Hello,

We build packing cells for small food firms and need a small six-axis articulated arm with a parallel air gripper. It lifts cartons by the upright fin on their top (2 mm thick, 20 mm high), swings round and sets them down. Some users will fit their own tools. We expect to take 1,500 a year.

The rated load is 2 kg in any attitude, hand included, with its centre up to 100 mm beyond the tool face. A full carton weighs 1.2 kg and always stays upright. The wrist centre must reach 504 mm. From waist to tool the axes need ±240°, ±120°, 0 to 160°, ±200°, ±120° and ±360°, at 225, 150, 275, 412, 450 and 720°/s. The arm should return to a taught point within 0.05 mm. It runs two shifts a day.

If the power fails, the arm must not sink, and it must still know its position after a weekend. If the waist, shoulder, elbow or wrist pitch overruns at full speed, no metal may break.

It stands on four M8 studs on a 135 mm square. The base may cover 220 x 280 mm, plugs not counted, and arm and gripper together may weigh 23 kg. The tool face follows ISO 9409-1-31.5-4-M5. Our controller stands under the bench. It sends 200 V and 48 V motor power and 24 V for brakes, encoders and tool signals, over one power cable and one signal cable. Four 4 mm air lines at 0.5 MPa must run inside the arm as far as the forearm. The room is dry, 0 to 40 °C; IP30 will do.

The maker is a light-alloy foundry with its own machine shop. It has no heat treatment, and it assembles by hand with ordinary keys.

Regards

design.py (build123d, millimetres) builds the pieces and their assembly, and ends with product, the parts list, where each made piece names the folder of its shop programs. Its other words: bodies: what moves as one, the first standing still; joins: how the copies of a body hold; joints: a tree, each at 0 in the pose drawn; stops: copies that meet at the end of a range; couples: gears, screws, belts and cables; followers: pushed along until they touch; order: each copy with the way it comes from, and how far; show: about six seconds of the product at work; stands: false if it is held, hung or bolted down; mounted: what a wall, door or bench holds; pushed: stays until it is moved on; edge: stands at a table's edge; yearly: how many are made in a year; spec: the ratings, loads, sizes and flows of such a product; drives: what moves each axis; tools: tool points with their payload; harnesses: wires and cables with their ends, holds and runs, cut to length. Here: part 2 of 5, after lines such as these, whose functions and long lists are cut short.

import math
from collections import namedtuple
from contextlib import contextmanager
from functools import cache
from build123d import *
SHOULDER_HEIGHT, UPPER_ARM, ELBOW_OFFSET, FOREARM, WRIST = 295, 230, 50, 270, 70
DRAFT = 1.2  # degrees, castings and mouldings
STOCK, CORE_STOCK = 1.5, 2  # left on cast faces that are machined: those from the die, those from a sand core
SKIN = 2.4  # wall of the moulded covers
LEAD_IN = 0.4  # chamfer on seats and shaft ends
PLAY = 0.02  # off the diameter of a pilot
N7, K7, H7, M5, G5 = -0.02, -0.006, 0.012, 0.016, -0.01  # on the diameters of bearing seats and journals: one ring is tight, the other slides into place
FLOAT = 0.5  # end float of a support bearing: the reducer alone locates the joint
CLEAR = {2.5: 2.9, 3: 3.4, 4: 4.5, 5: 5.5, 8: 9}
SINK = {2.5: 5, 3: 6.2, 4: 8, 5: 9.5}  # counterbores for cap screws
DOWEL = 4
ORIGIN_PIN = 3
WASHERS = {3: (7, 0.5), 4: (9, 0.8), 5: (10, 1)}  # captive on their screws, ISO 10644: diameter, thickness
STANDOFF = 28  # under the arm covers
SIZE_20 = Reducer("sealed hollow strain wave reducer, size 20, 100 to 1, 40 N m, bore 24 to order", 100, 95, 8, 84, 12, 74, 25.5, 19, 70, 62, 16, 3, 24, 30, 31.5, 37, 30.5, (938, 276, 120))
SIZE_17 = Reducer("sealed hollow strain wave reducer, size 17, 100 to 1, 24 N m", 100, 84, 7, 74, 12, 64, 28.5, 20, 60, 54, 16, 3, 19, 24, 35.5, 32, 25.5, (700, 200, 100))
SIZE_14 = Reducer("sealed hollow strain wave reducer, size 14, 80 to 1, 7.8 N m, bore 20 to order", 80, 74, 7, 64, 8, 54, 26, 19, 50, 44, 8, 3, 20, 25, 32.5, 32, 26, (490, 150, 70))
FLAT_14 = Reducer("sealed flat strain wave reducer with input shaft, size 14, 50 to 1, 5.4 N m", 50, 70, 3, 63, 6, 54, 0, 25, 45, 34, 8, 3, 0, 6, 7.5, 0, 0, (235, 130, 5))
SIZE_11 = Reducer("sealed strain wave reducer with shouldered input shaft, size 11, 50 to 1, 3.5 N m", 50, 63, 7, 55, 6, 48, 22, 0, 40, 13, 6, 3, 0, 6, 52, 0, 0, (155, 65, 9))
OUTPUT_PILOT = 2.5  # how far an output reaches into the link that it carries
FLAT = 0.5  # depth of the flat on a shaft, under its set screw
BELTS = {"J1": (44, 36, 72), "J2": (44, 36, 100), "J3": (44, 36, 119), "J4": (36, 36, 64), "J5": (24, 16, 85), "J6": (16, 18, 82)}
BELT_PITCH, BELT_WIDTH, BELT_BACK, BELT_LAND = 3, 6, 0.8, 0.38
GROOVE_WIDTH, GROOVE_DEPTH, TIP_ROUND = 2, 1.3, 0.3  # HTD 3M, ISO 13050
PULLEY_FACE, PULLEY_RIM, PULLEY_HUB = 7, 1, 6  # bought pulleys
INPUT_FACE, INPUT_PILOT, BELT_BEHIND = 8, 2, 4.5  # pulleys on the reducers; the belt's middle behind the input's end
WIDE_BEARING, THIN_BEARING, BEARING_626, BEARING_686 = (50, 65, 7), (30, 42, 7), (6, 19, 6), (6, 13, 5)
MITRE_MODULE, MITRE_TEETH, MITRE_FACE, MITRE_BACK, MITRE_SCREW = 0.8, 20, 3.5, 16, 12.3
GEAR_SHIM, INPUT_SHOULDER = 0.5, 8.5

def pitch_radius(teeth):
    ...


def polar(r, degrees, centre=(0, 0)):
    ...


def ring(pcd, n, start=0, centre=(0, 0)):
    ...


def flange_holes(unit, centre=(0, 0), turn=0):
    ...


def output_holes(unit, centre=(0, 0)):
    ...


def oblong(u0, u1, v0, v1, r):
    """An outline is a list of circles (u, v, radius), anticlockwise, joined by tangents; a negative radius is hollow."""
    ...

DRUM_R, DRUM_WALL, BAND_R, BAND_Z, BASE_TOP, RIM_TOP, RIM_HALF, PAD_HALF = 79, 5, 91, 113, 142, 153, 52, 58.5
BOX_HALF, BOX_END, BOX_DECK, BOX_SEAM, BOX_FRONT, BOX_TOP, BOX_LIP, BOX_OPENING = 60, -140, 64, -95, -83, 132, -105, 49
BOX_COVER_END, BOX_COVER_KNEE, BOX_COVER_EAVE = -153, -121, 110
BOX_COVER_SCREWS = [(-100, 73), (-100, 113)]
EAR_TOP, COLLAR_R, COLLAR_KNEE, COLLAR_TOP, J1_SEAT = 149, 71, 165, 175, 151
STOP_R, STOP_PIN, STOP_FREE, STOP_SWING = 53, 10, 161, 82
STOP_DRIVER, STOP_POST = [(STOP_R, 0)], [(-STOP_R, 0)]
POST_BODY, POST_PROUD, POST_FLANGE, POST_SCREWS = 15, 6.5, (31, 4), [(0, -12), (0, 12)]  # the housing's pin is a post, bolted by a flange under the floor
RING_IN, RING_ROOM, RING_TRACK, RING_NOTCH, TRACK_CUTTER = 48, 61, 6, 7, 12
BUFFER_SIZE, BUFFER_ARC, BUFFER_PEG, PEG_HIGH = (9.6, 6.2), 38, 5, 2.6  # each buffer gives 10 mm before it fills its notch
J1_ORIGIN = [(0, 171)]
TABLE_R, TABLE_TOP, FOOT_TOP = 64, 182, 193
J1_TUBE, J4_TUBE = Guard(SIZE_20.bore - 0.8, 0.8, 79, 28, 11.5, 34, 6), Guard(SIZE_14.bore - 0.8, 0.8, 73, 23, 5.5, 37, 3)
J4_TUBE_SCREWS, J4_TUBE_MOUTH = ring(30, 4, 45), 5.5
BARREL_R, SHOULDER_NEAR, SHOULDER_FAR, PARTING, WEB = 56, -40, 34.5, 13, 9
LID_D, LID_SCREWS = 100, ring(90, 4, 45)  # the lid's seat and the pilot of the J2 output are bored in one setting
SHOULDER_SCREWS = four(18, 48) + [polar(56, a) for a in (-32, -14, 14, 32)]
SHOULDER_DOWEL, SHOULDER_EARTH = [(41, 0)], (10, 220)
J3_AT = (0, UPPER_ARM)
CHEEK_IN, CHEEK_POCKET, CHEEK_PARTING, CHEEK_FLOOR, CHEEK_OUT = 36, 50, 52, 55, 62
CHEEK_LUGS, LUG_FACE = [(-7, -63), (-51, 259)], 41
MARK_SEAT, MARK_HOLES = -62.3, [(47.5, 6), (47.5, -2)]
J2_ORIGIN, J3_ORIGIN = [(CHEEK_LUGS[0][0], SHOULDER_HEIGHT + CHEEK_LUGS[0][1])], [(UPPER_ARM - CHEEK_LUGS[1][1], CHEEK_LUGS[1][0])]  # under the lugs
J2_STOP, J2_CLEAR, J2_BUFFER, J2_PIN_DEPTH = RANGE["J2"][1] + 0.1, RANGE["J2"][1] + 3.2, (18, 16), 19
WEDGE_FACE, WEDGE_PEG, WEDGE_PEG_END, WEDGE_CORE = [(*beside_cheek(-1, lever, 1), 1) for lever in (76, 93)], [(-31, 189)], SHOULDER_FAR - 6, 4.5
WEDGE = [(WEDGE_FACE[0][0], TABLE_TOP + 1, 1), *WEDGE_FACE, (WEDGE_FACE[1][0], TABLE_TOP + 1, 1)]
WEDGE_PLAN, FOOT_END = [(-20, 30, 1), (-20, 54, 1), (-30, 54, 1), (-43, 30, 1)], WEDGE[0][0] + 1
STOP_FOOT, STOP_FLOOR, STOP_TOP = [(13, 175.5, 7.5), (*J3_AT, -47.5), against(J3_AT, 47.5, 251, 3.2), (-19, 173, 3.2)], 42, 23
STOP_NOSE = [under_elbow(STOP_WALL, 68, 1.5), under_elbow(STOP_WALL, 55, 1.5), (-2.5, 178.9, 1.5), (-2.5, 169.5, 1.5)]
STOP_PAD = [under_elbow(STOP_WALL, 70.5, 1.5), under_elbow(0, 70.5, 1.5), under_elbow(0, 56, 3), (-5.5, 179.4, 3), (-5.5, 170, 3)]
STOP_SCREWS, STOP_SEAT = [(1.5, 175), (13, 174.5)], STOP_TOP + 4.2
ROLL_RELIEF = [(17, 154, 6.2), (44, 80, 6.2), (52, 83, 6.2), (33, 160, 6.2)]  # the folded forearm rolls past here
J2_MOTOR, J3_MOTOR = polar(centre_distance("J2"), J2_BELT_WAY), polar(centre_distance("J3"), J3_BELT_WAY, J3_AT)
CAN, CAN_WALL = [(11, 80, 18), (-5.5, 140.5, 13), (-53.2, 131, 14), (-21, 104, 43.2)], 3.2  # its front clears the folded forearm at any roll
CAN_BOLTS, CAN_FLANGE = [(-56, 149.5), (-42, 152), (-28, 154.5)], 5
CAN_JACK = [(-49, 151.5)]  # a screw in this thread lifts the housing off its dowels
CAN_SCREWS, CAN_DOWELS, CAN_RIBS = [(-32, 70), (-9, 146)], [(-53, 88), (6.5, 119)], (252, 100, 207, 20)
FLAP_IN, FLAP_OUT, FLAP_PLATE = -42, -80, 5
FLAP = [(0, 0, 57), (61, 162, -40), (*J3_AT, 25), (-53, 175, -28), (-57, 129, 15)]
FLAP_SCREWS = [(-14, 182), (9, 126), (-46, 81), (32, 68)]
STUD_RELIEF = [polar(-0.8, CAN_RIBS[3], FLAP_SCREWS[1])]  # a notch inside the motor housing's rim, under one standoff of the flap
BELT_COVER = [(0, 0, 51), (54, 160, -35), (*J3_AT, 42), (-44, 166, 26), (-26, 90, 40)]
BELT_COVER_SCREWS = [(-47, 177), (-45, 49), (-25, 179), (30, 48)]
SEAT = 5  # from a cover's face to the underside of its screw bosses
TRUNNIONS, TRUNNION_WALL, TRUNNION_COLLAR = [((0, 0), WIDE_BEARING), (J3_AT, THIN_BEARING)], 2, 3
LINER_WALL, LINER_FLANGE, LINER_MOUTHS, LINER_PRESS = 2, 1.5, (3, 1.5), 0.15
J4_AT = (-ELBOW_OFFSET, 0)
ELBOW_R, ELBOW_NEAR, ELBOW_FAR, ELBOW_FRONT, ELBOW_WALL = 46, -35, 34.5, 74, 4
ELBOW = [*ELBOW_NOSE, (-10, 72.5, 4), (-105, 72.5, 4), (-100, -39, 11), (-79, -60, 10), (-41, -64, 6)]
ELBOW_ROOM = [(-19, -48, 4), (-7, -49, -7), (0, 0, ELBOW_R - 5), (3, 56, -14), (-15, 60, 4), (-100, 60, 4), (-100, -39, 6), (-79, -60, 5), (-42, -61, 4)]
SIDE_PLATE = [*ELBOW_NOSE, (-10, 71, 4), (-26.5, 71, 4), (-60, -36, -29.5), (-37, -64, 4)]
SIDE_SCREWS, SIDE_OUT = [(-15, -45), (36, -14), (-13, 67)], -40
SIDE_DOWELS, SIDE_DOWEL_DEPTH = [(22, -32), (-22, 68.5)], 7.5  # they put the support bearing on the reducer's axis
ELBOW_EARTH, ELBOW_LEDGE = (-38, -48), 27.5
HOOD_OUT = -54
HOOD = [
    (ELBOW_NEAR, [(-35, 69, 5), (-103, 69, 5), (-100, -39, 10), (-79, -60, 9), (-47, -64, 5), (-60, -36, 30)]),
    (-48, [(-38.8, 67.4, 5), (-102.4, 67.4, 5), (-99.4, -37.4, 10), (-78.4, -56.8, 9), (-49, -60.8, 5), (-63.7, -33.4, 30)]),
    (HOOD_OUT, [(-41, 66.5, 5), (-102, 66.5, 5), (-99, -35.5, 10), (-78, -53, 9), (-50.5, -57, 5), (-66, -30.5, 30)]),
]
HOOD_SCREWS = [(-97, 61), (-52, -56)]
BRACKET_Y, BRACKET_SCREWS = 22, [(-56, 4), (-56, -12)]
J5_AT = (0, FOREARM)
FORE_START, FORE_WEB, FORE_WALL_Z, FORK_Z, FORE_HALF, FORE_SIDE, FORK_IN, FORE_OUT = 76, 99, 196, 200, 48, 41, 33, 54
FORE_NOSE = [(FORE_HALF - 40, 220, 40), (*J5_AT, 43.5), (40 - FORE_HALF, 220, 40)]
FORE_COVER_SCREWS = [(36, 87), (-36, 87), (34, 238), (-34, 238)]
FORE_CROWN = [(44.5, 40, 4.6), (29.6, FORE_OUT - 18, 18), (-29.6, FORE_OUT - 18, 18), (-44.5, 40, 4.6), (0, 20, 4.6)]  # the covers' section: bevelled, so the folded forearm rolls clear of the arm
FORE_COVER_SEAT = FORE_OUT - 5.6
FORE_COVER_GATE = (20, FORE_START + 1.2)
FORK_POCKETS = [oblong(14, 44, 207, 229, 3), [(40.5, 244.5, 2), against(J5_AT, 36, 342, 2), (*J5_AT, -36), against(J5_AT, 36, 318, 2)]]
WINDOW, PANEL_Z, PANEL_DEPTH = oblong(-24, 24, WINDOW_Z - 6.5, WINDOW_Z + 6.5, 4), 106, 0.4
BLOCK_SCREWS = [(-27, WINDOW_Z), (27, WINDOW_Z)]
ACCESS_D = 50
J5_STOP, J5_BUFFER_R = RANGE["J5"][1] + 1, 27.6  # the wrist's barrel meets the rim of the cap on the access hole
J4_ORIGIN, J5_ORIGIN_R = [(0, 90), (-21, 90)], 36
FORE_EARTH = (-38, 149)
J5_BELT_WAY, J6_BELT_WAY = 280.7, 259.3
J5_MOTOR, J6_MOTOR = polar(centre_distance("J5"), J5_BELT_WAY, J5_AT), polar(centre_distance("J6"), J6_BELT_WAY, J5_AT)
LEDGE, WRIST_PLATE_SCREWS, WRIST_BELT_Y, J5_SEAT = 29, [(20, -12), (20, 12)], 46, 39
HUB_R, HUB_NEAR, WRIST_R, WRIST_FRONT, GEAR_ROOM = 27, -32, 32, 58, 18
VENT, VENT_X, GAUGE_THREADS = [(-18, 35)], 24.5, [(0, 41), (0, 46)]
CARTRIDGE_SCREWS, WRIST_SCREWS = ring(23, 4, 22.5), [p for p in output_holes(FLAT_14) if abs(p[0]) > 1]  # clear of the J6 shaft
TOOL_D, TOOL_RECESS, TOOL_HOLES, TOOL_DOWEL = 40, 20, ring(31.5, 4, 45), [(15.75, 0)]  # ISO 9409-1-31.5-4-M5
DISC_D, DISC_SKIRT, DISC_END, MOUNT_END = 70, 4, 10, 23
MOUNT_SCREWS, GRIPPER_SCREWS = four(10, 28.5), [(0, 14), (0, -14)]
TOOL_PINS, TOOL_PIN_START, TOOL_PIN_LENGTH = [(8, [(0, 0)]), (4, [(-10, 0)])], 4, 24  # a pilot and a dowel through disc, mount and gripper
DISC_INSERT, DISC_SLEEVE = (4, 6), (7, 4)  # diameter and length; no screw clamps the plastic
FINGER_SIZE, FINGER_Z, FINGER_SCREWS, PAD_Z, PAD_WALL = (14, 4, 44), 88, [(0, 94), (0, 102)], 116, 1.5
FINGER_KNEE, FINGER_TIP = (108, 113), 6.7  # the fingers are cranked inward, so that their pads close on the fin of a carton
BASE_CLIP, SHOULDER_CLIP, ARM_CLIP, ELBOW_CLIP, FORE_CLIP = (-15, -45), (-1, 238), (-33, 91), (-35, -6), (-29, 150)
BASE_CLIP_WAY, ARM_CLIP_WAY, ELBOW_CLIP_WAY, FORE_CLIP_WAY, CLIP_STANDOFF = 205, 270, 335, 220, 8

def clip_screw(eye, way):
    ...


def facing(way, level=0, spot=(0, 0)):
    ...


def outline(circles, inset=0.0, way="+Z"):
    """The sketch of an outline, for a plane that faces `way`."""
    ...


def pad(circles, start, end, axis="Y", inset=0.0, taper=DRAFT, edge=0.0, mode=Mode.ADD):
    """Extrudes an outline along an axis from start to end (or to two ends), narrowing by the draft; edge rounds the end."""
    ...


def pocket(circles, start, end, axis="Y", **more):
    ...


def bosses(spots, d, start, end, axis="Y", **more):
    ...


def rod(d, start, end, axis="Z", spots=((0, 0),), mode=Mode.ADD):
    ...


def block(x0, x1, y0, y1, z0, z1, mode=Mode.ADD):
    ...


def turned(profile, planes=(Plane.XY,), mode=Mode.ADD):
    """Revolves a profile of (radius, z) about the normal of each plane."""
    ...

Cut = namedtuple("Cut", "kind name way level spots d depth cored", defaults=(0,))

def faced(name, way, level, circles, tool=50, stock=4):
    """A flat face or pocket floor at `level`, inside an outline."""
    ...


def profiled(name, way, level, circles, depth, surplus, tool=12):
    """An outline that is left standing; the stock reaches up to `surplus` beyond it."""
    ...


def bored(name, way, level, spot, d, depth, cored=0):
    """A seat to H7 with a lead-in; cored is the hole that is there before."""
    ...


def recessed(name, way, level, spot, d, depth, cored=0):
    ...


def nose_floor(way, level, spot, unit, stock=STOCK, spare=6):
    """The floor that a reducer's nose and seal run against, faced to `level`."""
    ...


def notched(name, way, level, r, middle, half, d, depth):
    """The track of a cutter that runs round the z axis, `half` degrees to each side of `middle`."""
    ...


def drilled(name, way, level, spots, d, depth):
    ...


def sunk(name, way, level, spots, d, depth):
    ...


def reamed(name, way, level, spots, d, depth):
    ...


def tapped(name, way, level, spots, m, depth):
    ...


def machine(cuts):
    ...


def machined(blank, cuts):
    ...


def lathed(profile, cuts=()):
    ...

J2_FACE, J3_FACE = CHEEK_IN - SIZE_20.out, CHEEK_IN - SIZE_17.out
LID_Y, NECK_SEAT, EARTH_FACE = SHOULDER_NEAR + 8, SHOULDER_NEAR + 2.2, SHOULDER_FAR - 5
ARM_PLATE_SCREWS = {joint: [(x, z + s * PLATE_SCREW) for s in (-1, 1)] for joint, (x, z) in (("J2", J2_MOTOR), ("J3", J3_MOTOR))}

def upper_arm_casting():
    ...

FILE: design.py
UPPER_ARM_CUTS = [
    faced("inner face", "-Y", CHEEK_IN, oblong(-110, 90, -90, 310, 26)),
    bored("J2 reducer bore", "-Y", CHEEK_IN, (0, 0), SIZE_20.body, 22, SIZE_20.body - 5),
    bored("J3 reducer bore", "-Y", CHEEK_IN, J3_AT, SIZE_17.body, 22, SIZE_17.body - 5),
    faced("pocket of the stop block", "-Y", STOP_FLOOR, [(x, z, r + 0.04) for x, z, r in STOP_FOOT], 6, STOP_FLOOR - CHEEK_IN),
    tapped("reducer screws", "-Y", CHEEK_IN, flange_holes(SIZE_20) + flange_holes(SIZE_17, J3_AT), 3, 8.5),
    tapped("motor housing bolts", "-Y", CHEEK_IN, CAN_BOLTS, 4, 9),
    tapped("stop block screws", "-Y", STOP_FLOOR, STOP_SCREWS, 4, CHEEK_FLOOR - STOP_FLOOR + 0.5),
    faced("relief for the folded forearm", "-Y", CHEEK_POCKET - 1, ROLL_RELIEF, 12, CHEEK_POCKET - 1 - CHEEK_IN),
    reamed("origin holes", "-Y", LUG_FACE, CHEEK_LUGS, ORIGIN_PIN, CHEEK_FLOOR - LUG_FACE + 1),
    tapped("screws that blank the origin holes", "-Y", LUG_FACE, CHEEK_LUGS, 4, 6.1),
    reamed("dowels", "-Y", CHEEK_IN, CAN_DOWELS, DOWEL, 6),
    faced("floor of the belt room", "+Y", CHEEK_FLOOR, [(x, z, r + 0.4) for x, z, r in BELT_COVER], 20, 8),
    drilled("motor housing screws", "+Y", CHEEK_FLOOR, CAN_SCREWS, CLEAR[4], 20),
    tapped("motor plate screws", "+Y", CHEEK_FLOOR, ARM_PLATE_SCREWS["J2"] + ARM_PLATE_SCREWS["J3"], 4, 9),
    tapped("cover standoffs", "+Y", CHEEK_FLOOR, BELT_COVER_SCREWS, 3, 20.5),
    drilled("holes for the origin mark", "-X", MARK_SEAT, MARK_HOLES, 2.5, 4),
]


def make_upper_arm():
    return machined(upper_arm_casting(), UPPER_ARM_CUTS)


CAN_FAR, CAN_NEAR = CHEEK_IN + STOCK, FLAP_IN - STOCK


@cache
def motor_housing_room():
    with BuildPart() as room:
        pad(CAN, CAN_FAR, CAN_NEAR, inset=CAN_WALL)
        for spot, way in zip(CAN_SCREWS + CAN_DOWELS, CAN_RIBS):  # ribs for the screws
            pocket([(*spot, 6), (*polar(12, way, spot), 9)], CAN_NEAR, CAN_FAR)
    return room.part


@cache
def motor_housing_casting():
    with BuildPart() as can:
        pad(CAN, CAN_FAR, CAN_NEAR)
        pad([(*CAN_BOLTS[2], 4.6), (*CAN_BOLTS[0], 4.6), (-56, 140, 4.6), (-24, 145, 4.6)], CAN_FAR, CHEEK_IN - CAN_FLANGE)
        add(motor_housing_room(), mode=Mode.SUBTRACT)
    return can.part


MOTOR_HOUSING_CUTS = [
    faced("face on the cheek", "+Y", CHEEK_IN, oblong(-100, 60, 30, 190, 26)),
    drilled("flange bolts", "+Y", CHEEK_IN, CAN_BOLTS, CLEAR[4], 6),
    tapped("jacking thread", "+Y", CHEEK_IN, CAN_JACK, 3, CAN_FLANGE + 1),
    tapped("screws from the cheek", "+Y", CHEEK_IN, CAN_SCREWS, 4, 13),
    reamed("dowels", "+Y", CHEEK_IN, CAN_DOWELS, DOWEL + PLAY, 5),
    faced("face under the flap plate", "-Y", FLAP_IN, oblong(-100, 60, 30, 190, 26)),
    tapped("flap plate screws", "-Y", FLAP_IN, CAN_SCREWS + CAN_DOWELS, 4, 9),
    sunk("room for the stud of a standoff", "-Y", FLAP_IN, STUD_RELIEF, 5, 1.5),
    recessed("room for the J3 motor", "-Y", FLAP_IN, J3_MOTOR, 47, 34, 44),
]


def make_motor_housing():
    return machined(motor_housing_casting(), MOTOR_HOUSING_CUTS)


@cache
def elbow_core():
    with BuildPart() as core:
        rod(SIZE_14.body - 4, ELBOW_FRONT - 22, ELBOW_FRONT + 22, spots=[J4_AT])
    return core.part


@cache
def elbow_pattern():
    near, floor = ELBOW_NEAR - STOCK, ELBOW_FAR - ELBOW_WALL
    with BuildPart() as room:
        pad(ELBOW_ROOM, near - 1, floor, edge=2)
        bosses([(0, 0)], 2 * ELBOW_R + 2, floor + 1, WEB - STOCK, mode=Mode.SUBTRACT)  # web that carries the J3 output
        bosses(SIDE_SCREWS, 12, floor + 1, near - 2, mode=Mode.SUBTRACT)
        bosses(SIDE_DOWELS[:1], 12, floor + 1, near - 2, mode=Mode.SUBTRACT)
        pocket(oblong(-56, -18, -72, -39, 4), floor + 1, ELBOW_LEDGE)  # ledge for the earth screw
        bosses([clip_screw(ELBOW_CLIP, ELBOW_CLIP_WAY)], 11, floor + 1, WEB - STOCK, mode=Mode.SUBTRACT)
        bosses([ELBOW_EARTH], 11, ELBOW_LEDGE + 1, ELBOW_LEDGE - STOCK - 0.5, mode=Mode.SUBTRACT)
        for (x, z), wall in zip(HOOD_SCREWS, ((-106, 64), (-50, -68))):
            pocket([(x, z, 7), (*wall, 6.5)], floor + 1, near - 2)
        pocket(oblong(-100, -40, -19, 11, 4), floor + 1, BRACKET_Y - STOCK)  # step under the motor bracket
    with BuildPart() as elbow:
        pad(ELBOW, PARTING, (near, ELBOW_FAR), edge=1.2)
        pad([(-13.4, -55.9, 1), (-15, -53, 1), (-23, -57.3, 1), (-21.4, -60.2, 1)], PARTING, (PARTING - 3, PARTING + 14))  # seat of the origin mark
        add(room.part, mode=Mode.SUBTRACT)
        pocket([(0, 0, ELBOW_R - 4.5)], ELBOW_FAR + 1, J3_FACE + OUTPUT_PILOT + STOCK, edge=1.5)
    return elbow.part


@cache
def elbow_casting():
    with BuildPart() as elbow:
        add(elbow_pattern())
        add(elbow_core(), mode=Mode.SUBTRACT)
    return elbow.part


HOOD_SCREW_Y = ELBOW_NEAR + 8
ELBOW_CUTS = [
    faced("near rim", "-Y", ELBOW_NEAR, oblong(-140, 75, -100, 105, 26)),
    faced("seat of the motor bracket", "-Y", BRACKET_Y, oblong(-102.5, -48, -26, 20, 6.2), 12, 3),
    sunk("seats of the output screws", "-Y", WEB - 3, output_holes(SIZE_17), SINK[3], 3),
    tapped("side plate screws", "-Y", ELBOW_NEAR, SIDE_SCREWS, 4, 10),
    reamed("side plate dowels, measured from the datum bore", "-Y", ELBOW_NEAR, SIDE_DOWELS, DOWEL, SIDE_DOWEL_DEPTH),
    sunk("bare seat of the earth terminal", "-Y", ELBOW_LEDGE - STOCK - 0.5, [ELBOW_EARTH], 12, STOCK),
    recessed("room for the J3 reducer", "+Y", ELBOW_FAR, (0, 0), SIZE_17.od + 1.6, 10, 78),
    nose_floor("+Y", J3_FACE + OUTPUT_PILOT, (0, 0), SIZE_17, spare=12),  # wide enough to take the stub of the riser off
    bored("pilot of the J3 output", "+Y", J3_FACE + OUTPUT_PILOT, (0, 0), SIZE_17.out_d, OUTPUT_PILOT),
    reamed("datum bore, in line with the pilot", "+Y", J3_FACE, [(0, 0)], 10, 10),
    faced("relief for the flange of the motor housing", "+Y", CHEEK_IN - CAN_FLANGE - 1, oblong(-100, -20, -82, -66.5, 6.2), 12, 4.5),
    reamed("origin hole", "+Y", ELBOW_FAR, J3_ORIGIN, ORIGIN_PIN, 4),
    tapped("earth screw", "+Y", ELBOW_FAR, [ELBOW_EARTH], 4, 10.5),
    drilled("output screws", "+Y", J3_FACE, output_holes(SIZE_17), CLEAR[3], 9),
    tapped("motor bracket screws", "+Y", ELBOW_FAR, BRACKET_SCREWS, 4, 16),
    tapped("cable clip", "-Y", WEB - STOCK, [clip_screw(ELBOW_CLIP, ELBOW_CLIP_WAY)], 3, 6.5),
    sunk("wells of the hood screws", "+Y", ELBOW_FAR, HOOD_SCREWS, 6.5, ELBOW_FAR - HOOD_SCREW_Y),
    drilled("hood screws", "-Y", ELBOW_NEAR, HOOD_SCREWS, CLEAR[3], 9),
    faced("front face", "+Z", ELBOW_FRONT, oblong(-140, 25, -65, 65, 26)),
    bored("J4 reducer bore", "+Z", ELBOW_FRONT, J4_AT, SIZE_14.body, 14, SIZE_14.body - 5),
    tapped("reducer screws", "+Z", ELBOW_FRONT, flange_holes(SIZE_14, J4_AT), 3, 8),
    reamed("hole for the J4 origin gauge", "+X", -6, [(0, 62)], ORIGIN_PIN, 4),
]


def make_elbow():
    return machined(elbow_casting(), ELBOW_CUTS)


BEARING_Y = FLAP_IN + TRUNNION_COLLAR  # outer face of the support bearings at J2 and J3
SIDE_SEAT, SIDE_BORE = BEARING_Y + THIN_BEARING[2], 39  # the J3 support bearing is shut in between this shoulder and the trunnion's collar
SIDE_HUB = SIDE_SEAT + 2


@cache
def elbow_side_casting():
    with BuildPart() as plate:
        pad(SIDE_PLATE, ELBOW_NEAR + STOCK, SIDE_OUT, inset=1, edge=2)
        bosses([(0, 0)], 51, ELBOW_NEAR + STOCK, SIDE_HUB, taper=3)
        pocket([(0, 0, 17)], ELBOW_NEAR + STOCK, (SIDE_OUT - 1, -28), taper=-3)
    return plate.part


ELBOW_SIDE_CUTS = [
    Cut("round", "joint face, round the hub", "+Y", -29, [(0, 0)], 170, -29 - ELBOW_NEAR, 49),
    bored("datum bore", "+Y", SIDE_HUB, (0, 0), SIDE_BORE, 11, 33),
    reamed("dowels", "+Y", ELBOW_NEAR, SIDE_DOWELS, DOWEL + H7, 2.7),
    bored("bearing seat, measured from the datum bore", "-Y", SIDE_OUT, (0, 0), THIN_BEARING[1] + N7, SIDE_SEAT - SIDE_OUT, SIDE_BORE),
    drilled("screw holes", "-Y", SIDE_OUT, SIDE_SCREWS, CLEAR[4], 7),
    sunk("screw seats", "-Y", SIDE_OUT, SIDE_SCREWS, 8.2, 1.5),
]


def make_elbow_side():
    return machined(elbow_side_casting(), ELBOW_SIDE_CUTS)


J4_FACE = ELBOW_FRONT + SIZE_14.out
J5_FACE = J5_SEAT + FLAT_14.flange - FLAT_14.out
FORE_CLIP_SCREW = clip_screw(FORE_CLIP, FORE_CLIP_WAY)


def fore_outline(start):
    return [(FORE_HALF - 5, start + 5, 5), *FORE_NOSE, (5 - FORE_HALF, start + 5, 5)]


def wrist_plate_screws(side):
    x, z = J5_MOTOR if side > 0 else J6_MOTOR
    return [(x + side * u, z + v) for u, v in WRIST_PLATE_SCREWS]


@cache
def forearm_cores():
    """Sand cores for the gap of the fork, with the access hole, and for the skirt round the J4 reducer."""
    with BuildPart() as fork:
        pad(oblong(-FORK_IN, FORK_IN, FORK_Z, 335, 5), -65, 65, "X", taper=0)
        rod(ACCESS_D, FORE_WALL_Z - 12, FORK_Z + 1)
        with BuildSketch(Plane.XZ):  # bevels that let the tool pass the edges of the front wall
            Polygon((FORE_HALF - 8, FORK_Z), (FORE_HALF + 17, FORK_Z - 11), (FORE_HALF + 17, FORK_Z), align=None)
            mirror(about=Plane.YZ)
        extrude(amount=FORK_IN - 8, both=True)
        rod(FLAT_14.body - 5, 0, FORE_SIDE + STOCK, "Y", [J5_AT])
        for shape in FORK_POCKETS + [[(-x, z, r) for x, z, r in reversed(shape)] for shape in FORK_POCKETS]:  # pockets between the ribs of the cheeks
            pad(shape, -FORK_IN - 3, FORK_IN + 3, taper=0)
    with BuildPart() as skirt:
        turned([(0, FORE_START - 25), (38, FORE_START - 25), (38, J4_FACE - 6), (36.5, J4_FACE - OUTPUT_PILOT - CORE_STOCK), (0, J4_FACE - OUTPUT_PILOT - CORE_STOCK)])
    return fork.part, skirt.part


@cache
def forearm_pattern():
    side, inner = FORE_SIDE + STOCK, FORE_HALF - 5.5
    with BuildPart() as room:
        pad(oblong(-inner, inner, FORE_WEB + 2, FORE_WALL_Z, 5), 0, (-side - 1, side + 1), taper=-DRAFT)
        for s in (-1, 1):  # ribs that carry the motor plates
            for x, z in wrist_plate_screws(s):
                pocket([(x, z, 4.6), (s * FORE_HALF, z, 4.6)], 0, (-s * 3, s * (LEDGE + STOCK)))
        pocket([(*FORE_EARTH, 4.6), (-FORE_HALF, FORE_EARTH[1], 4.6)], 0, (3, -LEDGE - STOCK))
        pocket([(*FORE_CLIP_SCREW, 4.6), (-FORE_HALF, FORE_CLIP_SCREW[1], 4.6)], 0, (-3, LEDGE + STOCK))
    with BuildPart() as forearm:
        pad(fore_outline(FORE_START - 2.2), 0, (-side, side))
        add(room.part, mode=Mode.SUBTRACT)
    return forearm.part


@cache
def forearm_casting():
    with BuildPart() as forearm:
        add(forearm_pattern())
        add(forearm_cores(), mode=Mode.SUBTRACT)
    return forearm.part


FOREARM_CUTS = [
    *[cut for way, s in (("+Y", 1), ("-Y", -1)) for cut in (
        faced("side", way, s * FORE_SIDE, oblong(-75, 75, 45, 345, 26)),
        sunk("relief for the gate of the cover", way, s * FORE_SIDE, [FORE_COVER_GATE], 4, 0.3),
        faced("seat of the motor plate", way, s * LEDGE, oblong(s * 35 - 8.6, s * 35 + 8.6, 143, FORE_WALL_Z - 0.5, 3.2), 6, 12),
        tapped("motor plate screws", way, s * LEDGE, wrist_plate_screws(s), 3, 7.5),
        tapped("cover and block screws", way, s * FORE_SIDE, FORE_COVER_SCREWS + BLOCK_SCREWS, 3, 9.5))],
    recessed("seat of the J5 reducer", "+Y", FORE_SIDE, J5_AT, FLAT_14.od + 1, FORE_SIDE - J5_SEAT, FLAT_14.body - 6),
    bored("J5 reducer bore", "+Y", J5_SEAT, J5_AT, FLAT_14.body, 7, FLAT_14.body - 6),
    tapped("reducer screws", "+Y", J5_SEAT, flange_holes(FLAT_14, J5_AT, J5_BELT_WAY), 3, 7.5),
    Cut("line_bore", "bearing seat, in line with the reducer", "+Y", -FORK_IN, [J5_AT], THIN_BEARING[1] + H7, 10.5),
    Cut("lead_in", "bearing seat", "-Y", -FORE_SIDE, [J5_AT], THIN_BEARING[1] + H7, 1),
    faced("inside of the rear wall", "-Y", 26, oblong(-34, 34, FORE_WEB, FORE_WEB + 18, 8.2), 16, 67),
    faced("rear face", "-Z", FORE_START, oblong(-75, 75, -70, 70, 26)),
    recessed("room for the J4 reducer", "-Z", FORE_START, (0, 0), SIZE_14.od + 3, 7, SIZE_14.od),
    nose_floor("-Z", J4_FACE - OUTPUT_PILOT, (0, 0), SIZE_14, CORE_STOCK),
    bored("pilot of the J4 output", "-Z", J4_FACE - OUTPUT_PILOT, (0, 0), SIZE_14.out_d, OUTPUT_PILOT),
    drilled("output screws", "-Z", J4_FACE, output_holes(SIZE_14), CLEAR[3], 8),
    drilled("cable way", "-Z", J4_FACE, [(0, 0)], J4_TUBE.pilot - 0.5, 9),
    Cut("line_bore", "seat of the guard tube, in line with the pilot", "-Z", J4_FACE, [(0, 0)], J4_TUBE.pilot, 8, J4_TUBE.pilot - 0.5),
    tapped("guard tube screws", "-Z", J4_FACE, J4_TUBE_SCREWS, 3, 7.5),
    reamed("origin hole", "-Y", -FORE_SIDE, [(0, FOREARM + J5_ORIGIN_R)], ORIGIN_PIN, 9),
    tapped("earth screw", "-Y", -LEDGE, [FORE_EARTH], 4, 7.5),
    tapped("cable clip", "+Y", LEDGE + STOCK, [FORE_CLIP_SCREW], 3, 7.5),
    reamed("holes for the J4 origin gauge", "+X", FORE_HALF, J4_ORIGIN, ORIGIN_PIN, 6),
]


def make_forearm():
    return machined(forearm_casting(), FOREARM_CUTS)


@cache
def wrist_core():
    with BuildPart() as core:
        turned([(0, -7), (7, -7), (7, WRIST_FRONT - 20), (22, WRIST_FRONT - 20), (22, WRIST_FRONT + 22), (0, WRIST_FRONT + 22)])
        rod(13, HUB_NEAR - 20, 0, "Y")
    return core.part


@cache
def wrist_pattern():
    far = J5_FACE + OUTPUT_PILOT
    with BuildPart() as wrist:
        turned([(0, HUB_NEAR - 2.5), (HUB_R, HUB_NEAR - 1), (HUB_R, far + 1), (0, far + 2.5)], [facing("+Y")])
        turned([(0, 27.5), (WRIST_R - 3, 29), (WRIST_R, 32), (WRIST_R, WRIST_FRONT + 1), (0, WRIST_FRONT + 3)])
        pad(oblong(-20, 17, 0, 40, 5), 0, (-24, 24), "X", edge=3)
    return wrist.part


@cache
def wrist_casting():
    with BuildPart() as wrist:
        add(wrist_pattern())
        add(wrist_core(), mode=Mode.SUBTRACT)
    return wrist.part


WRIST_SCREW_Y = J5_FACE - 35
WRIST_CUTS = [
    faced("front face", "+Z", WRIST_FRONT, oblong(-60, 60, -60, 60, 26)),
    bored("J6 reducer bore", "+Z", WRIST_FRONT, (0, 0), SIZE_11.body, SIZE_11.depth + 0.5),
    tapped("J6 reducer screws", "+Z", WRIST_FRONT, flange_holes(SIZE_11), 3, 8),
    sunk("gear room", "+Z", WRIST_FRONT - SIZE_11.depth, [(0, 0)], GEAR_ROOM, 46),
    bored("sliding seat of the input bearing", "+Z", WRIST_FRONT - SIZE_11.depth - 0.5, (0, 0), BEARING_626[1] + H7, WRIST_FRONT - SIZE_11.depth - 0.5 - MITRE_BACK - GEAR_SHIM + FLOAT, GEAR_ROOM),
    recessed("far face", "+Y", 33, (0, 0), FLAT_14.body + 2.4, 33 - J5_FACE - OUTPUT_PILOT),
    bored("pilot of the J5 output", "+Y", J5_FACE + OUTPUT_PILOT, (0, 0), FLAT_14.out_d, OUTPUT_PILOT),
    recessed("near face", "-Y", HUB_NEAR - 3, (0, 0), 2 * HUB_R + 2, 3),
    bored("seat of the gear cartridge", "-Y", HUB_NEAR, (0, 0), GEAR_ROOM + 0.5, 29, 12),
    sunk("wells of the output screws", "-Y", HUB_NEAR, WRIST_SCREWS, SINK[3], WRIST_SCREW_Y - HUB_NEAR),
    drilled("output screws", "+Y", J5_FACE, WRIST_SCREWS, CLEAR[3] + 0.1, 36),
    tapped("cartridge screws", "-Y", HUB_NEAR, CARTRIDGE_SCREWS, 2.5, 7),
    sunk("seat of the grease plug", "-Z", -HUB_R, [(0, 0)], 11, 2),
    tapped("grease hole", "-Z", 2 - HUB_R, [(0, 0)], 5, 17),
    sunk("seat of the vent screw", "+X", WRIST_R, VENT, SINK[3], WRIST_R - VENT_X),
    tapped("vent of the reducer bore", "+X", VENT_X, VENT, 3, 9),
    reamed("hole for the J6 origin gauge", "+X", WRIST_R, [(4, 34)], ORIGIN_PIN, 5),
    tapped("threads for the J6 origin gauge", "+X", WRIST_R, GAUGE_THREADS, 3, 5),
    reamed("J5 origin hole", "-Y", -WRIST_R, [(0, J5_ORIGIN_R)], ORIGIN_PIN, 5),
]


def make_wrist_housing():
    return machined(wrist_casting(), WRIST_CUTS)


# ================================================================ mouldings
def screw_seats(spots, face, under, sink=2.2):
    """Counterbored bosses in a cover, from its face down to what it is screwed to."""
    s = math.copysign(1, face - under)
    bosses(spots, 10, face - s, face - s * (sink + 2), taper=3)
    bosses(spots, 7.4, face - s * (sink + 1), under, taper=1)
    bosses(spots, 7, face, face - s * sink, taper=3, mode=Mode.SUBTRACT)


@cache
def flap_shell():
    with BuildPart() as cover:
        pad(FLAP, FLAP_IN, FLAP_OUT, edge=3.5)
        pocket(FLAP, FLAP_IN, FLAP_OUT + SKIN, inset=SKIN, edge=1.2)
        screw_seats(FLAP_SCREWS, FLAP_OUT, FLAP_OUT + SEAT)
    return cover.part


def make_flap_cover():
    with BuildPart() as cover:
        add(flap_shell())
        bosses(FLAP_SCREWS, 3.6, FLAP_OUT, FLAP_OUT + SEAT, mode=Mode.SUBTRACT)
    return cover.part

BELT_COVER_IN, BELT_COVER_OUT = CHEEK_FLOOR + 0.2, CHEEK_FLOOR + STANDOFF + SEAT


@cache
def belt_cover_shell():
    with BuildPart() as cover:
        pad(BELT_COVER, BELT_COVER_IN, BELT_COVER_OUT, edge=6)
        pocket(BELT_COVER, BELT_COVER_IN, BELT_COVER_OUT - SKIN, inset=SKIN, edge=3.6)
        screw_seats(BELT_COVER_SCREWS, BELT_COVER_OUT, BELT_COVER_OUT - SEAT)
    return cover.part


def make_belt_cover():
    with BuildPart() as cover:
        add(belt_cover_shell())
        bosses(BELT_COVER_SCREWS, 3.6, BELT_COVER_OUT, BELT_COVER_OUT - SEAT, mode=Mode.SUBTRACT)
    return cover.part


def hood_body(wall):
    with BuildPart() as body:
        loft([facing("-Y", y + wall * (y - ELBOW_NEAR) / (HOOD_OUT - ELBOW_NEAR)) * outline(shape, wall, "-Y") for y, shape in HOOD])
        fillet(body.faces().sort_by(Axis.Y)[0].edges(), 4.6 - wall)
    return body.part


@cache
def make_elbow_hood():
    with BuildPart() as hood:
        add(hood_body(0))
        add(hood_body(SKIN), mode=Mode.SUBTRACT)
        bosses(HOOD_SCREWS, 6.6, HOOD_OUT + 1.5, ELBOW_NEAR, taper=0.8)
        bosses(HOOD_SCREWS, 2.4, ELBOW_NEAR, HOOD_OUT + 5, taper=0.6, mode=Mode.SUBTRACT)
    return hood.part


def forearm_cover_body(wall):
    with BuildPart() as body:
        pad(fore_outline(FORE_START - 0.9), FORE_SIDE, FORE_OUT - wall, inset=0.9 + wall, taper=3, edge=3.2 - wall)
        pad(FORE_CROWN, FORE_START - 5, FOREARM + FORE_HALF, "Z", inset=wall, taper=0, mode=Mode.INTERSECT)
    return body.part


@cache
def forearm_cover_shell():
    edge = FORE_HALF - 8
    panel = [(edge - 1, PANEL_Z + 1, 1), (edge - 2, 228, 2), (34, 238, -7), (edge - 3.8, 248, 2), (*J5_AT, 36), (3.8 - edge, 248, 2), (-34, 238, -7), (2 - edge, 228, 2), (1 - edge, PANEL_Z + 1, 1)]
    outside, inside = forearm_cover_body(0), forearm_cover_body(SKIN)
    with BuildPart() as recess:
        pad(panel, FORE_OUT + 1, FORE_OUT - 6, taper=5)
        pocket(FORE_CROWN, FORE_START, FOREARM + FORE_HALF, "Z", inset=PANEL_DEPTH, taper=0)
    with BuildPart() as room:
        add(inside)
        bosses(FORE_COVER_SCREWS, 11, FORE_OUT, FORE_COVER_SEAT - 2, taper=3, mode=Mode.SUBTRACT)
        bosses(FORE_COVER_SCREWS, 7.4, FORE_COVER_SEAT, FORE_SIDE, taper=1, mode=Mode.SUBTRACT)
    with BuildPart() as cover:
        add(outside)
        add([room.part, recess.part], mode=Mode.SUBTRACT)
        turned([(0, 0), (3.3, 0), (3.6, 6), (0, 6)], [facing("+Y", FORE_COVER_SEAT, spot) for spot in FORE_COVER_SCREWS], Mode.SUBTRACT)
    return cover.part


def make_forearm_cover():
    with BuildPart() as cover:
        add(forearm_cover_shell())
        bosses(FORE_COVER_SCREWS, 3.9, FORE_OUT, FORE_SIDE, mode=Mode.SUBTRACT)
        pocket(WINDOW, FORE_OUT, FORE_OUT - SKIN, taper=5)
    return cover.part


def box_cover_body(wall):
    start, slope = BOX_SEAM - 0.2, (BOX_TOP - BOX_COVER_EAVE) / (BOX_COVER_KNEE - BOX_COVER_END)
    drop = wall * math.hypot(1, slope)
    with BuildPart() as body:
        pad(oblong(-BOX_HALF - 0.1, BOX_HALF + 0.1, BOX_DECK + 0.3, BOX_TOP, 3.6), start, BOX_COVER_END + wall, "X", inset=wall, taper=1)
        with BuildSketch(Plane.XZ):
            Polygon((BOX_COVER_END - 5, BOX_COVER_EAVE - 5 * slope - drop), (BOX_COVER_KNEE + 10, BOX_TOP + 10 * slope - drop), (BOX_COVER_END - 5, BOX_TOP + 10), align=None)
        extrude(amount=BOX_HALF + 5, both=True, mode=Mode.SUBTRACT)
    return body.part


@cache
def battery_cover_shell():
    with BuildPart() as cover:
        add(box_cover_body(0))
        add(box_cover_body(SKIN), mode=Mode.SUBTRACT)
        pocket(oblong(SKIN - BOX_HALF - 0.3, BOX_HALF - SKIN + 0.3, BOX_DECK - 6, BOX_DECK + 4.5, 1), BOX_SEAM, BOX_END + 3, "X", taper=1)  # open over the deck
    return cover.part


BATTERY_COVER_CUTS = [cut for way, s in (("-Y", -1), ("+Y", 1)) for cut in (
    sunk("screw seats", way, s * (BOX_HALF + 0.5), BOX_COVER_SCREWS, 6.5, 0.9),
    drilled("screw holes", way, s * BOX_HALF, BOX_COVER_SCREWS, CLEAR[3], 3))]


def make_battery_cover():
    return machined(battery_cover_shell(), BATTERY_COVER_CUTS)


GRIP = 0.2  # by which a buffer is tight on its pin or in its hole


@cache
def stop_pad_block():
    with BuildPart() as stop:
        pad(STOP_PAD, CHEEK_IN, STOP_TOP, taper=0.6, edge=0.6)
    return stop.part


def make_stop_pad():
    with BuildPart() as stop:
        add(stop_pad_block())
        pocket(STOP_NOSE, CHEEK_IN, STOP_TOP, taper=-0.6)
    return stop.part


@cache
def shoulder_buffer_block():
    with BuildPart() as buffer:
        bosses([(0, 0)], J2_BUFFER[0], 0, J2_BUFFER[1], "Z", edge=1)
    return buffer.part


def make_shoulder_buffer():
    with BuildPart() as buffer:
        add(shoulder_buffer_block())
        bosses([(0, 0)], STOP_PIN - GRIP, J2_BUFFER[1], 0, "Z", taper=0.6, mode=Mode.SUBTRACT)
    return buffer.part


def make_shoulder_wedge():
    top = SHOULDER_FAR + J2_BUFFER[1]
    with BuildPart() as wedge:
        pad(WEDGE, SHOULDER_FAR, top, taper=0.6)
        pad(WEDGE_PLAN, TABLE_TOP - 1, TABLE_TOP + 30, "Z", taper=0, mode=Mode.INTERSECT)
        bosses(WEDGE_PEG, WEDGE_CORE, top, SHOULDER_FAR + 3, mode=Mode.SUBTRACT)
        bosses(WEDGE_PEG, BUFFER_PEG + GRIP + 0.1, SHOULDER_FAR, WEDGE_PEG_END, taper=0.6, edge=0.5)
    return wedge.part


# Degrees from the middle of the stop ring's notch to the middle of each buffer
BUFFER_AT = STOP_SWING + 2 * math.degrees(math.asin((STOP_PIN + BUFFER_SIZE[0]) / 4 / STOP_R)) + BUFFER_ARC / 2


def make_waist_buffer():
    """Hangs by its peg under the floor of the notch, which lies on z = 0."""
    with BuildPart() as buffer:
        with BuildSketch():
            SlotArc(Edge.make_three_point_arc(*(polar(STOP_R, s * BUFFER_ARC / 2) for s in (-1, 0, 1))), BUFFER_SIZE[0])
        extrude(amount=-BUFFER_SIZE[1])
        draft([f for f in buffer.faces() if abs(f.normal_at().Z) < 0.5], Plane.XY, -DRAFT)
        bosses([(STOP_R, 0)], BUFFER_PEG + GRIP, 0, PEG_HIGH, "Z", edge=0.5)
    return buffer.part


def make_wrist_buffer():
    """Snaps into the access hole. The cone on its rim lies along the wrist's barrel at the stop."""
    r, wall, angle = ACCESS_D / 2, FORK_Z - FORE_WALL_Z, math.radians(J5_STOP)
    cone = [(x, FOREARM - FORK_Z - (WRIST_R - x * math.cos(angle)) / math.sin(angle)) for x in (J5_BUFFER_R, r - 1)]
    return lathed([(0, -wall - 3), (r - 0.5, -wall - 3), (r + 0.5, -wall - 0.8), (r + 0.5, -wall), (r - 0.1, -wall), (r, 0), (J5_BUFFER_R + 0.4, 0), *cone, (r - 2, cone[1][1]), (r - 2.6, -wall - 1), (0, -wall - 1)])


def make_finger_pad():
    width, thick, length = FINGER_SIZE
    with BuildPart() as sleeve:
        pad(oblong(-width / 2 - PAD_WALL, width / 2 + PAD_WALL, FINGER_TIP - PAD_WALL, FINGER_TIP + thick + PAD_WALL, 1.5), PAD_Z, FINGER_Z + length + 2, "Z", taper=0.6, edge=1)
        block(-width / 2, width / 2, FINGER_TIP, FINGER_TIP + thick, PAD_Z, FINGER_Z + length, Mode.SUBTRACT)
    return sleeve.part


# ================================================================ turned and milled pieces
def eased(profile, corners, size=LEAD_IN):
    """A profile with these corners chamfered."""
    out = []
    for k, p in enumerate(profile):
        if k not in corners:
            out.append(p)
            continue
        for q in (profile[k - 1], profile[(k + 1) % len(profile)]):
            t = size / math.dist(p, q)
            out.append((p[0] + t * (q[0] - p[0]), p[1] + t * (q[1] - p[1])))
    return out


J1_FACE = J1_SEAT + SIZE_20.out
TABLE_LOW, TUBE_SEAT_R, TABLE_SKIRT = J1_FACE - OUTPUT_PILOT, J1_TUBE.pilot / 2, RING_ROOM - 0.5
TURNTABLE = eased([(TUBE_SEAT_R, J1_FACE), (SIZE_20.out_d / 2, J1_FACE), (SIZE_20.out_d / 2, TABLE_LOW), (TABLE_SKIRT, TABLE_LOW), (TABLE_SKIRT, COLLAR_TOP + 1), (TABLE_R, COLLAR_TOP + 1),
                   (TABLE_R, COLLAR_TOP + 1.8), (TABLE_R - 7, TABLE_TOP), (TUBE_SEAT_R, TABLE_TOP)], (0, 2, 3, 5, 8))
TURNTABLE_CUTS = [
    drilled("output screws", "+Z", TABLE_TOP, output_holes(SIZE_20), CLEAR[3], 13),
    sunk("screw seats", "+Z", TABLE_TOP, output_holes(SIZE_20), SINK[3], 4.5),
    tapped("shoulder screws", "+Z", TABLE_TOP, SHOULDER_SCREWS, 4, 10.5),
    reamed("dowel", "+Z", TABLE_TOP, SHOULDER_DOWEL, DOWEL, 6),
    reamed("stop pin", "+Z", TABLE_TOP, STOP_DRIVER, STOP_PIN, TABLE_TOP - TABLE_LOW + 1),
    reamed("origin hole", "+Y", TABLE_SKIRT, J1_ORIGIN, ORIGIN_PIN, 6),
]


def make_turntable():
    return lathed(TURNTABLE, TURNTABLE_CUTS)


# Both tracks leave a rim of full height, which the turntable keeps down.
STOP_HIGH, TRACK_R = TABLE_LOW - 0.5 - J1_SEAT, STOP_R - 0.5
STOP_RING = eased([(RING_IN, 0), (RING_ROOM - 0.3, 0), (RING_ROOM - 0.3, STOP_HIGH), (RING_IN, STOP_HIGH)], range(4))
STOP_RING_CUTS = [
    notched("track of the turntable's pin", "+Z", STOP_HIGH, TRACK_R, 0, STOP_FREE - 0.9, TRACK_CUTTER, RING_TRACK),
    notched("notch for the housing's pin and the buffers", "-Z", 0, TRACK_R, 180, BUFFER_AT + BUFFER_ARC / 2 - 1.1, TRACK_CUTTER, RING_NOTCH),
    drilled("pegs of the buffers", "-Z", RING_NOTCH, [polar(STOP_R, 180 + s * BUFFER_AT) for s in (-1, 1)], BUFFER_PEG, 4),
]


def make_stop_ring():
    return lathed(STOP_RING, STOP_RING_CUTS)


STOP_UNDER = CHEEK_IN - 0.1  # the nose stands clear of the cheek, so the screws clamp the foot
STOP_BLOCK_CUTS = [
    profiled("foot", "+Y", STOP_FLOOR, STOP_FOOT, STOP_FLOOR - STOP_UNDER + 0.03, 16),
    drilled("screw holes", "+Y", STOP_FLOOR, STOP_SCREWS, CLEAR[4], STOP_FLOOR - STOP_SEAT + 1),
    profiled("nose", "-Y", STOP_TOP, STOP_NOSE, STOP_UNDER - STOP_TOP, 22),
    sunk("screw seats", "-Y", STOP_TOP, STOP_SCREWS, SINK[4], STOP_SEAT - STOP_TOP),
]


def make_stop_block():
    with BuildPart() as stop:
        pad(STOP_FOOT, STOP_UNDER, STOP_FLOOR, taper=0)
        pad(STOP_NOSE, STOP_UNDER, STOP_TOP, taper=0)
        machine([cut for cut in STOP_BLOCK_CUTS if cut.kind != "profile"])
    return stop.part


POST_R, POST_FLOOR = (POST_BODY - PLAY) / 2, J1_SEAT - BASE_TOP
POST = eased([(0, -POST_FLANGE[1]), (POST_FLANGE[0] / 2, -POST_FLANGE[1]), (POST_FLANGE[0] / 2, 0), (POST_R, 0), (POST_R, POST_FLOOR - 0.5), (STOP_PIN / 2, POST_FLOOR - 0.5),
              (STOP_PIN / 2, POST_FLOOR + POST_PROUD), (0, POST_FLOOR + POST_PROUD)], (1, 2, 4, 6))
POST_CUTS = [drilled("screw holes", "-Z", -POST_FLANGE[1], POST_SCREWS, CLEAR[4], POST_FLANGE[1] + 0.5)]


def make_stop_post():
    return lathed(POST, POST_CUTS)


LID_THICK, LID_SEAT, LID_R, LID_BORE_R = LID_Y - SHOULDER_NEAR, BEARING_Y + WIDE_BEARING[2] - SHOULDER_NEAR, (LID_D - PLAY) / 2, (WIDE_BEARING[1] + N7) / 2
SHOULDER_LID = eased([(LID_BORE_R, 0), (LID_R, 0), (LID_R, LID_THICK), (LID_BORE_R + 4, LID_THICK), (LID_BORE_R + 4, LID_SEAT + 2), (LID_BORE_R - 1.5, LID_SEAT + 2), (LID_BORE_R - 1.5, LID_SEAT), (LID_BORE_R, LID_SEAT)], (0, 1, 2, 4, 5))
SHOULDER_LID_CUTS = [drilled("screw holes", "-Z", 0, LID_SCREWS, CLEAR[3], 9), sunk("screw seats", "-Z", 0, LID_SCREWS, SINK[3], 3.5)]


def make_shoulder_lid():
    return lathed(SHOULDER_LID, SHOULDER_LID_CUTS)


JOURNAL_R, COLLAR_END = (THIN_BEARING[0] + M5) / 2, FLAP_PLATE + TRUNNION_COLLAR


def sliding_radius(bearing):
    return (bearing[0] + G5) / 2


def trunnion_profile(bearing):
    r, journal, end = bearing[0] / 2, sliding_radius(bearing), COLLAR_END + bearing[2]
    return eased([(r - TRUNNION_WALL, 0), (r + 0.025, 0), (r + 0.025, FLAP_PLATE), (r + 1.5, FLAP_PLATE), (r + 1.5, COLLAR_END - FLOAT), (journal, COLLAR_END - FLOAT), (journal, end), (r - TRUNNION_WALL, end)], (0, 1, 6, 7))


def make_wide_trunnion():
    return lathed(trunnion_profile(WIDE_BEARING))


def make_trunnion():
    return lathed(trunnion_profile(THIN_BEARING))


def liner_profile(bearing):
    """The flange lies under z = 0; the first and the last corner are the mouths."""
    seat, end = bearing[0] / 2 - TRUNNION_WALL, COLLAR_END + bearing[2] + 2
    r, bore = seat + LINER_PRESS / 2, seat - LINER_WALL
    return eased([(bore, -LINER_FLANGE), (seat + 3, -LINER_FLANGE), (seat + 3, 0), (r, 0), (r, end), (bore, end)], (1, 4), 0.3)


def liner(bearing):
    with BuildPart() as bush:
        turned(liner_profile(bearing))
        for end, radius in zip((0, -1), LINER_MOUTHS):
            fillet(bush.faces().sort_by(Axis.Z)[end].inner_wires()[0].edges(), radius)
    return bush.part


def make_shoulder_liner():
    return liner(WIDE_BEARING)


def make_elbow_liner():
    return liner(THIN_BEARING)


def tooth_grooves(teeth, z0, z1):
    floor = pitch_radius(teeth) - BELT_LAND - GROOVE_DEPTH
    with BuildSketch(Plane.XY.offset(z0), mode=Mode.PRIVATE) as grooves:
        with PolarLocations(floor + 2, teeth):
            SlotOverall(4, GROOVE_WIDTH)
    extrude(grooves.sketch, z1 - z0, mode=Mode.SUBTRACT)


def input_pulley_profile(unit, teeth):
    r, bore = pitch_radius(teeth) - BELT_LAND, unit.bore / 2 + 0.25
    return eased([(bore, -INPUT_FACE), (r, -INPUT_FACE), (r, 0), (r + 1.6, 0), (r + 1.6, INPUT_PILOT), (unit.in_d / 2, INPUT_PILOT), (unit.in_d / 2, 0), (bore, 0)], (0, 4, 5))


def input_pulley_cuts(unit):
    return [drilled("screw holes", "-Z", -INPUT_FACE, ring(unit.in_pcd, 4), CLEAR[3], INPUT_FACE + 0.5)]


def input_pulley(unit, teeth):
    tip = pitch_radius(teeth) - BELT_LAND
    with BuildPart() as pulley:
        turned(input_pulley_profile(unit, teeth))
        with BuildSketch(Plane.XY.offset(-INPUT_FACE)) as grooves:
            Circle(tip + GROOVE_WIDTH)
            Circle(tip, mode=Mode.SUBTRACT)
            with PolarLocations(tip - GROOVE_DEPTH + GROOVE_WIDTH / 2, teeth):
                Circle(GROOVE_WIDTH / 2)
            fillet(grooves.face().inner_wires()[0].vertices(), TIP_ROUND)
        extrude(amount=INPUT_FACE - 0.5, mode=Mode.SUBTRACT)
        machine(input_pulley_cuts(unit))
    return pulley.part


def make_pulley_20():
    return input_pulley(SIZE_20, BELTS["J1"][0])


def make_pulley_17():
    return input_pulley(SIZE_17, BELTS["J3"][0])


def make_pulley_14():
    return input_pulley(SIZE_14, BELTS["J4"][0])


# The cartridge and the cross shaft lie along -y from the wrist centre.
SPIGOT_R, SEAT_R, CARTRIDGE_END, OUTER_BEARING = (GEAR_ROOM + 0.5 - PLAY) / 2, (BEARING_686[1] + K7) / 2, FORE_SIDE + 1.2, 36.5
SEAL_GROOVE = (16.1, 24, 26)  # for an O-ring 16 x 1.5: diameter, from, to
CARTRIDGE = eased([(SEAT_R, MITRE_BACK), (SPIGOT_R, MITRE_BACK), (SPIGOT_R, -HUB_NEAR), (JOURNAL_R, -HUB_NEAR), (JOURNAL_R, FORE_SIDE), (16.5, FORE_SIDE), (16.5, CARTRIDGE_END), (SEAT_R, CARTRIDGE_END),
                   (SEAT_R, OUTER_BEARING), (5.5, OUTER_BEARING), (5.5, MITRE_BACK + BEARING_686[2]), (SEAT_R, MITRE_BACK + BEARING_686[2])], (0, 1, 3, 7))
CARTRIDGE_SEAT = 6 - HUB_NEAR
CARTRIDGE_CUTS = [drilled("screw holes", "+Z", CARTRIDGE_END, CARTRIDGE_SCREWS, CLEAR[2.5], 10.7), sunk("screw seats", "+Z", CARTRIDGE_END, CARTRIDGE_SCREWS, SINK[2.5], CARTRIDGE_END - CARTRIDGE_SEAT)]


def make_gear_cartridge():
    d, z0, z1 = SEAL_GROOVE
    with BuildPart() as cartridge:
        turned(CARTRIDGE)
        turned([(d / 2, z0), (SPIGOT_R + 1, z0), (SPIGOT_R + 1, z1), (d / 2, z1)], mode=Mode.SUBTRACT)
        machine(CARTRIDGE_CUTS)
    return cartridge.part


SHAFT_R, SHAFT_START, SHAFT_END = (BEARING_686[0] - PLAY) / 2, 6, WRIST_BELT_Y + PULLEY_FACE / 2
CROSS_SHAFT = eased([(0, SHAFT_START), (SHAFT_R, SHAFT_START), (SHAFT_R, SHAFT_END), (0, SHAFT_END)], (1, 2), 0.2)
CROSS_SHAFT_CUTS = [faced("flat for a set screw", "+X", BEARING_686[0] / 2 - FLAT, oblong(-8, 8, z - 2.3, z + 2.3, 2.1), 4, 1) for z in (MITRE_SCREW, WRIST_BELT_Y)]


def make_cross_shaft():
    return lathed(CROSS_SHAFT, CROSS_SHAFT_CUTS)


# The J6 seal runs on the flange, which so shuts in the reducer's grease: its threads are blind, and its back goes on with liquid gasket
TOOL_BACK, TOOL_FLOOR = WRIST_FRONT - WRIST, -9
TOOL_FLANGE = eased([(0, TOOL_BACK - 2), (3 - PLAY / 2, TOOL_BACK - 2), (3 - PLAY / 2, TOOL_BACK), ((TOOL_D - PLAY) / 2, TOOL_BACK), ((TOOL_D - PLAY) / 2, 0), (0, 0)], (1, 3, 4))
TOOL_FLANGE_CUTS = [
    bored("recess 20 H7", "+Z", 0, (0, 0), TOOL_RECESS, -TOOL_FLOOR),
    drilled("output screws", "+Z", TOOL_FLOOR, output_holes(SIZE_11), CLEAR[3], 3.5),
    tapped("tool screws", "+Z", 0, TOOL_HOLES, 5, 8.5),
    reamed("dowel hole 5 H7", "+Z", 0, TOOL_DOWEL, 5, 7),
]


def make_tool_flange():
    return lathed(TOOL_FLANGE, TOOL_FLANGE_CUTS)


ADAPTER_DISC = eased([(0, -DISC_SKIRT), (DISC_D / 2, -DISC_SKIRT), (DISC_D / 2, DISC_END), (0, DISC_END)], (1, 2), 1)
DISC_SEAT = DISC_SLEEVE[1]
ADAPTER_DISC_CUTS = [
    bored("recess for the tool flange", "-Z", -DISC_SKIRT, (0, 0), TOOL_D, DISC_SKIRT),
    reamed("dowel", "-Z", 0, TOOL_DOWEL, 5 + H7, 4),
    *[reamed("pin of the mount", "-Z", 0, spots, d + H7, DISC_END + 1) for d, spots in TOOL_PINS],
    reamed("sleeves of the tool screws", "+Z", DISC_END, TOOL_HOLES, DISC_SLEEVE[0] - 0.04, 10.5),
    sunk("screw seats", "+Z", DISC_END, TOOL_HOLES, WASHERS[5][0] + 1, DISC_END - DISC_SEAT),
    drilled("inserts", "+Z", DISC_END, MOUNT_SCREWS, DISC_INSERT[0], DISC_INSERT[1] + 2),
]


def make_adapter_disc():
    return lathed(ADAPTER_DISC, ADAPTER_DISC_CUTS)


MOUNT_BAR, MOUNT_SEAT = (30, 66), DISC_END + 6
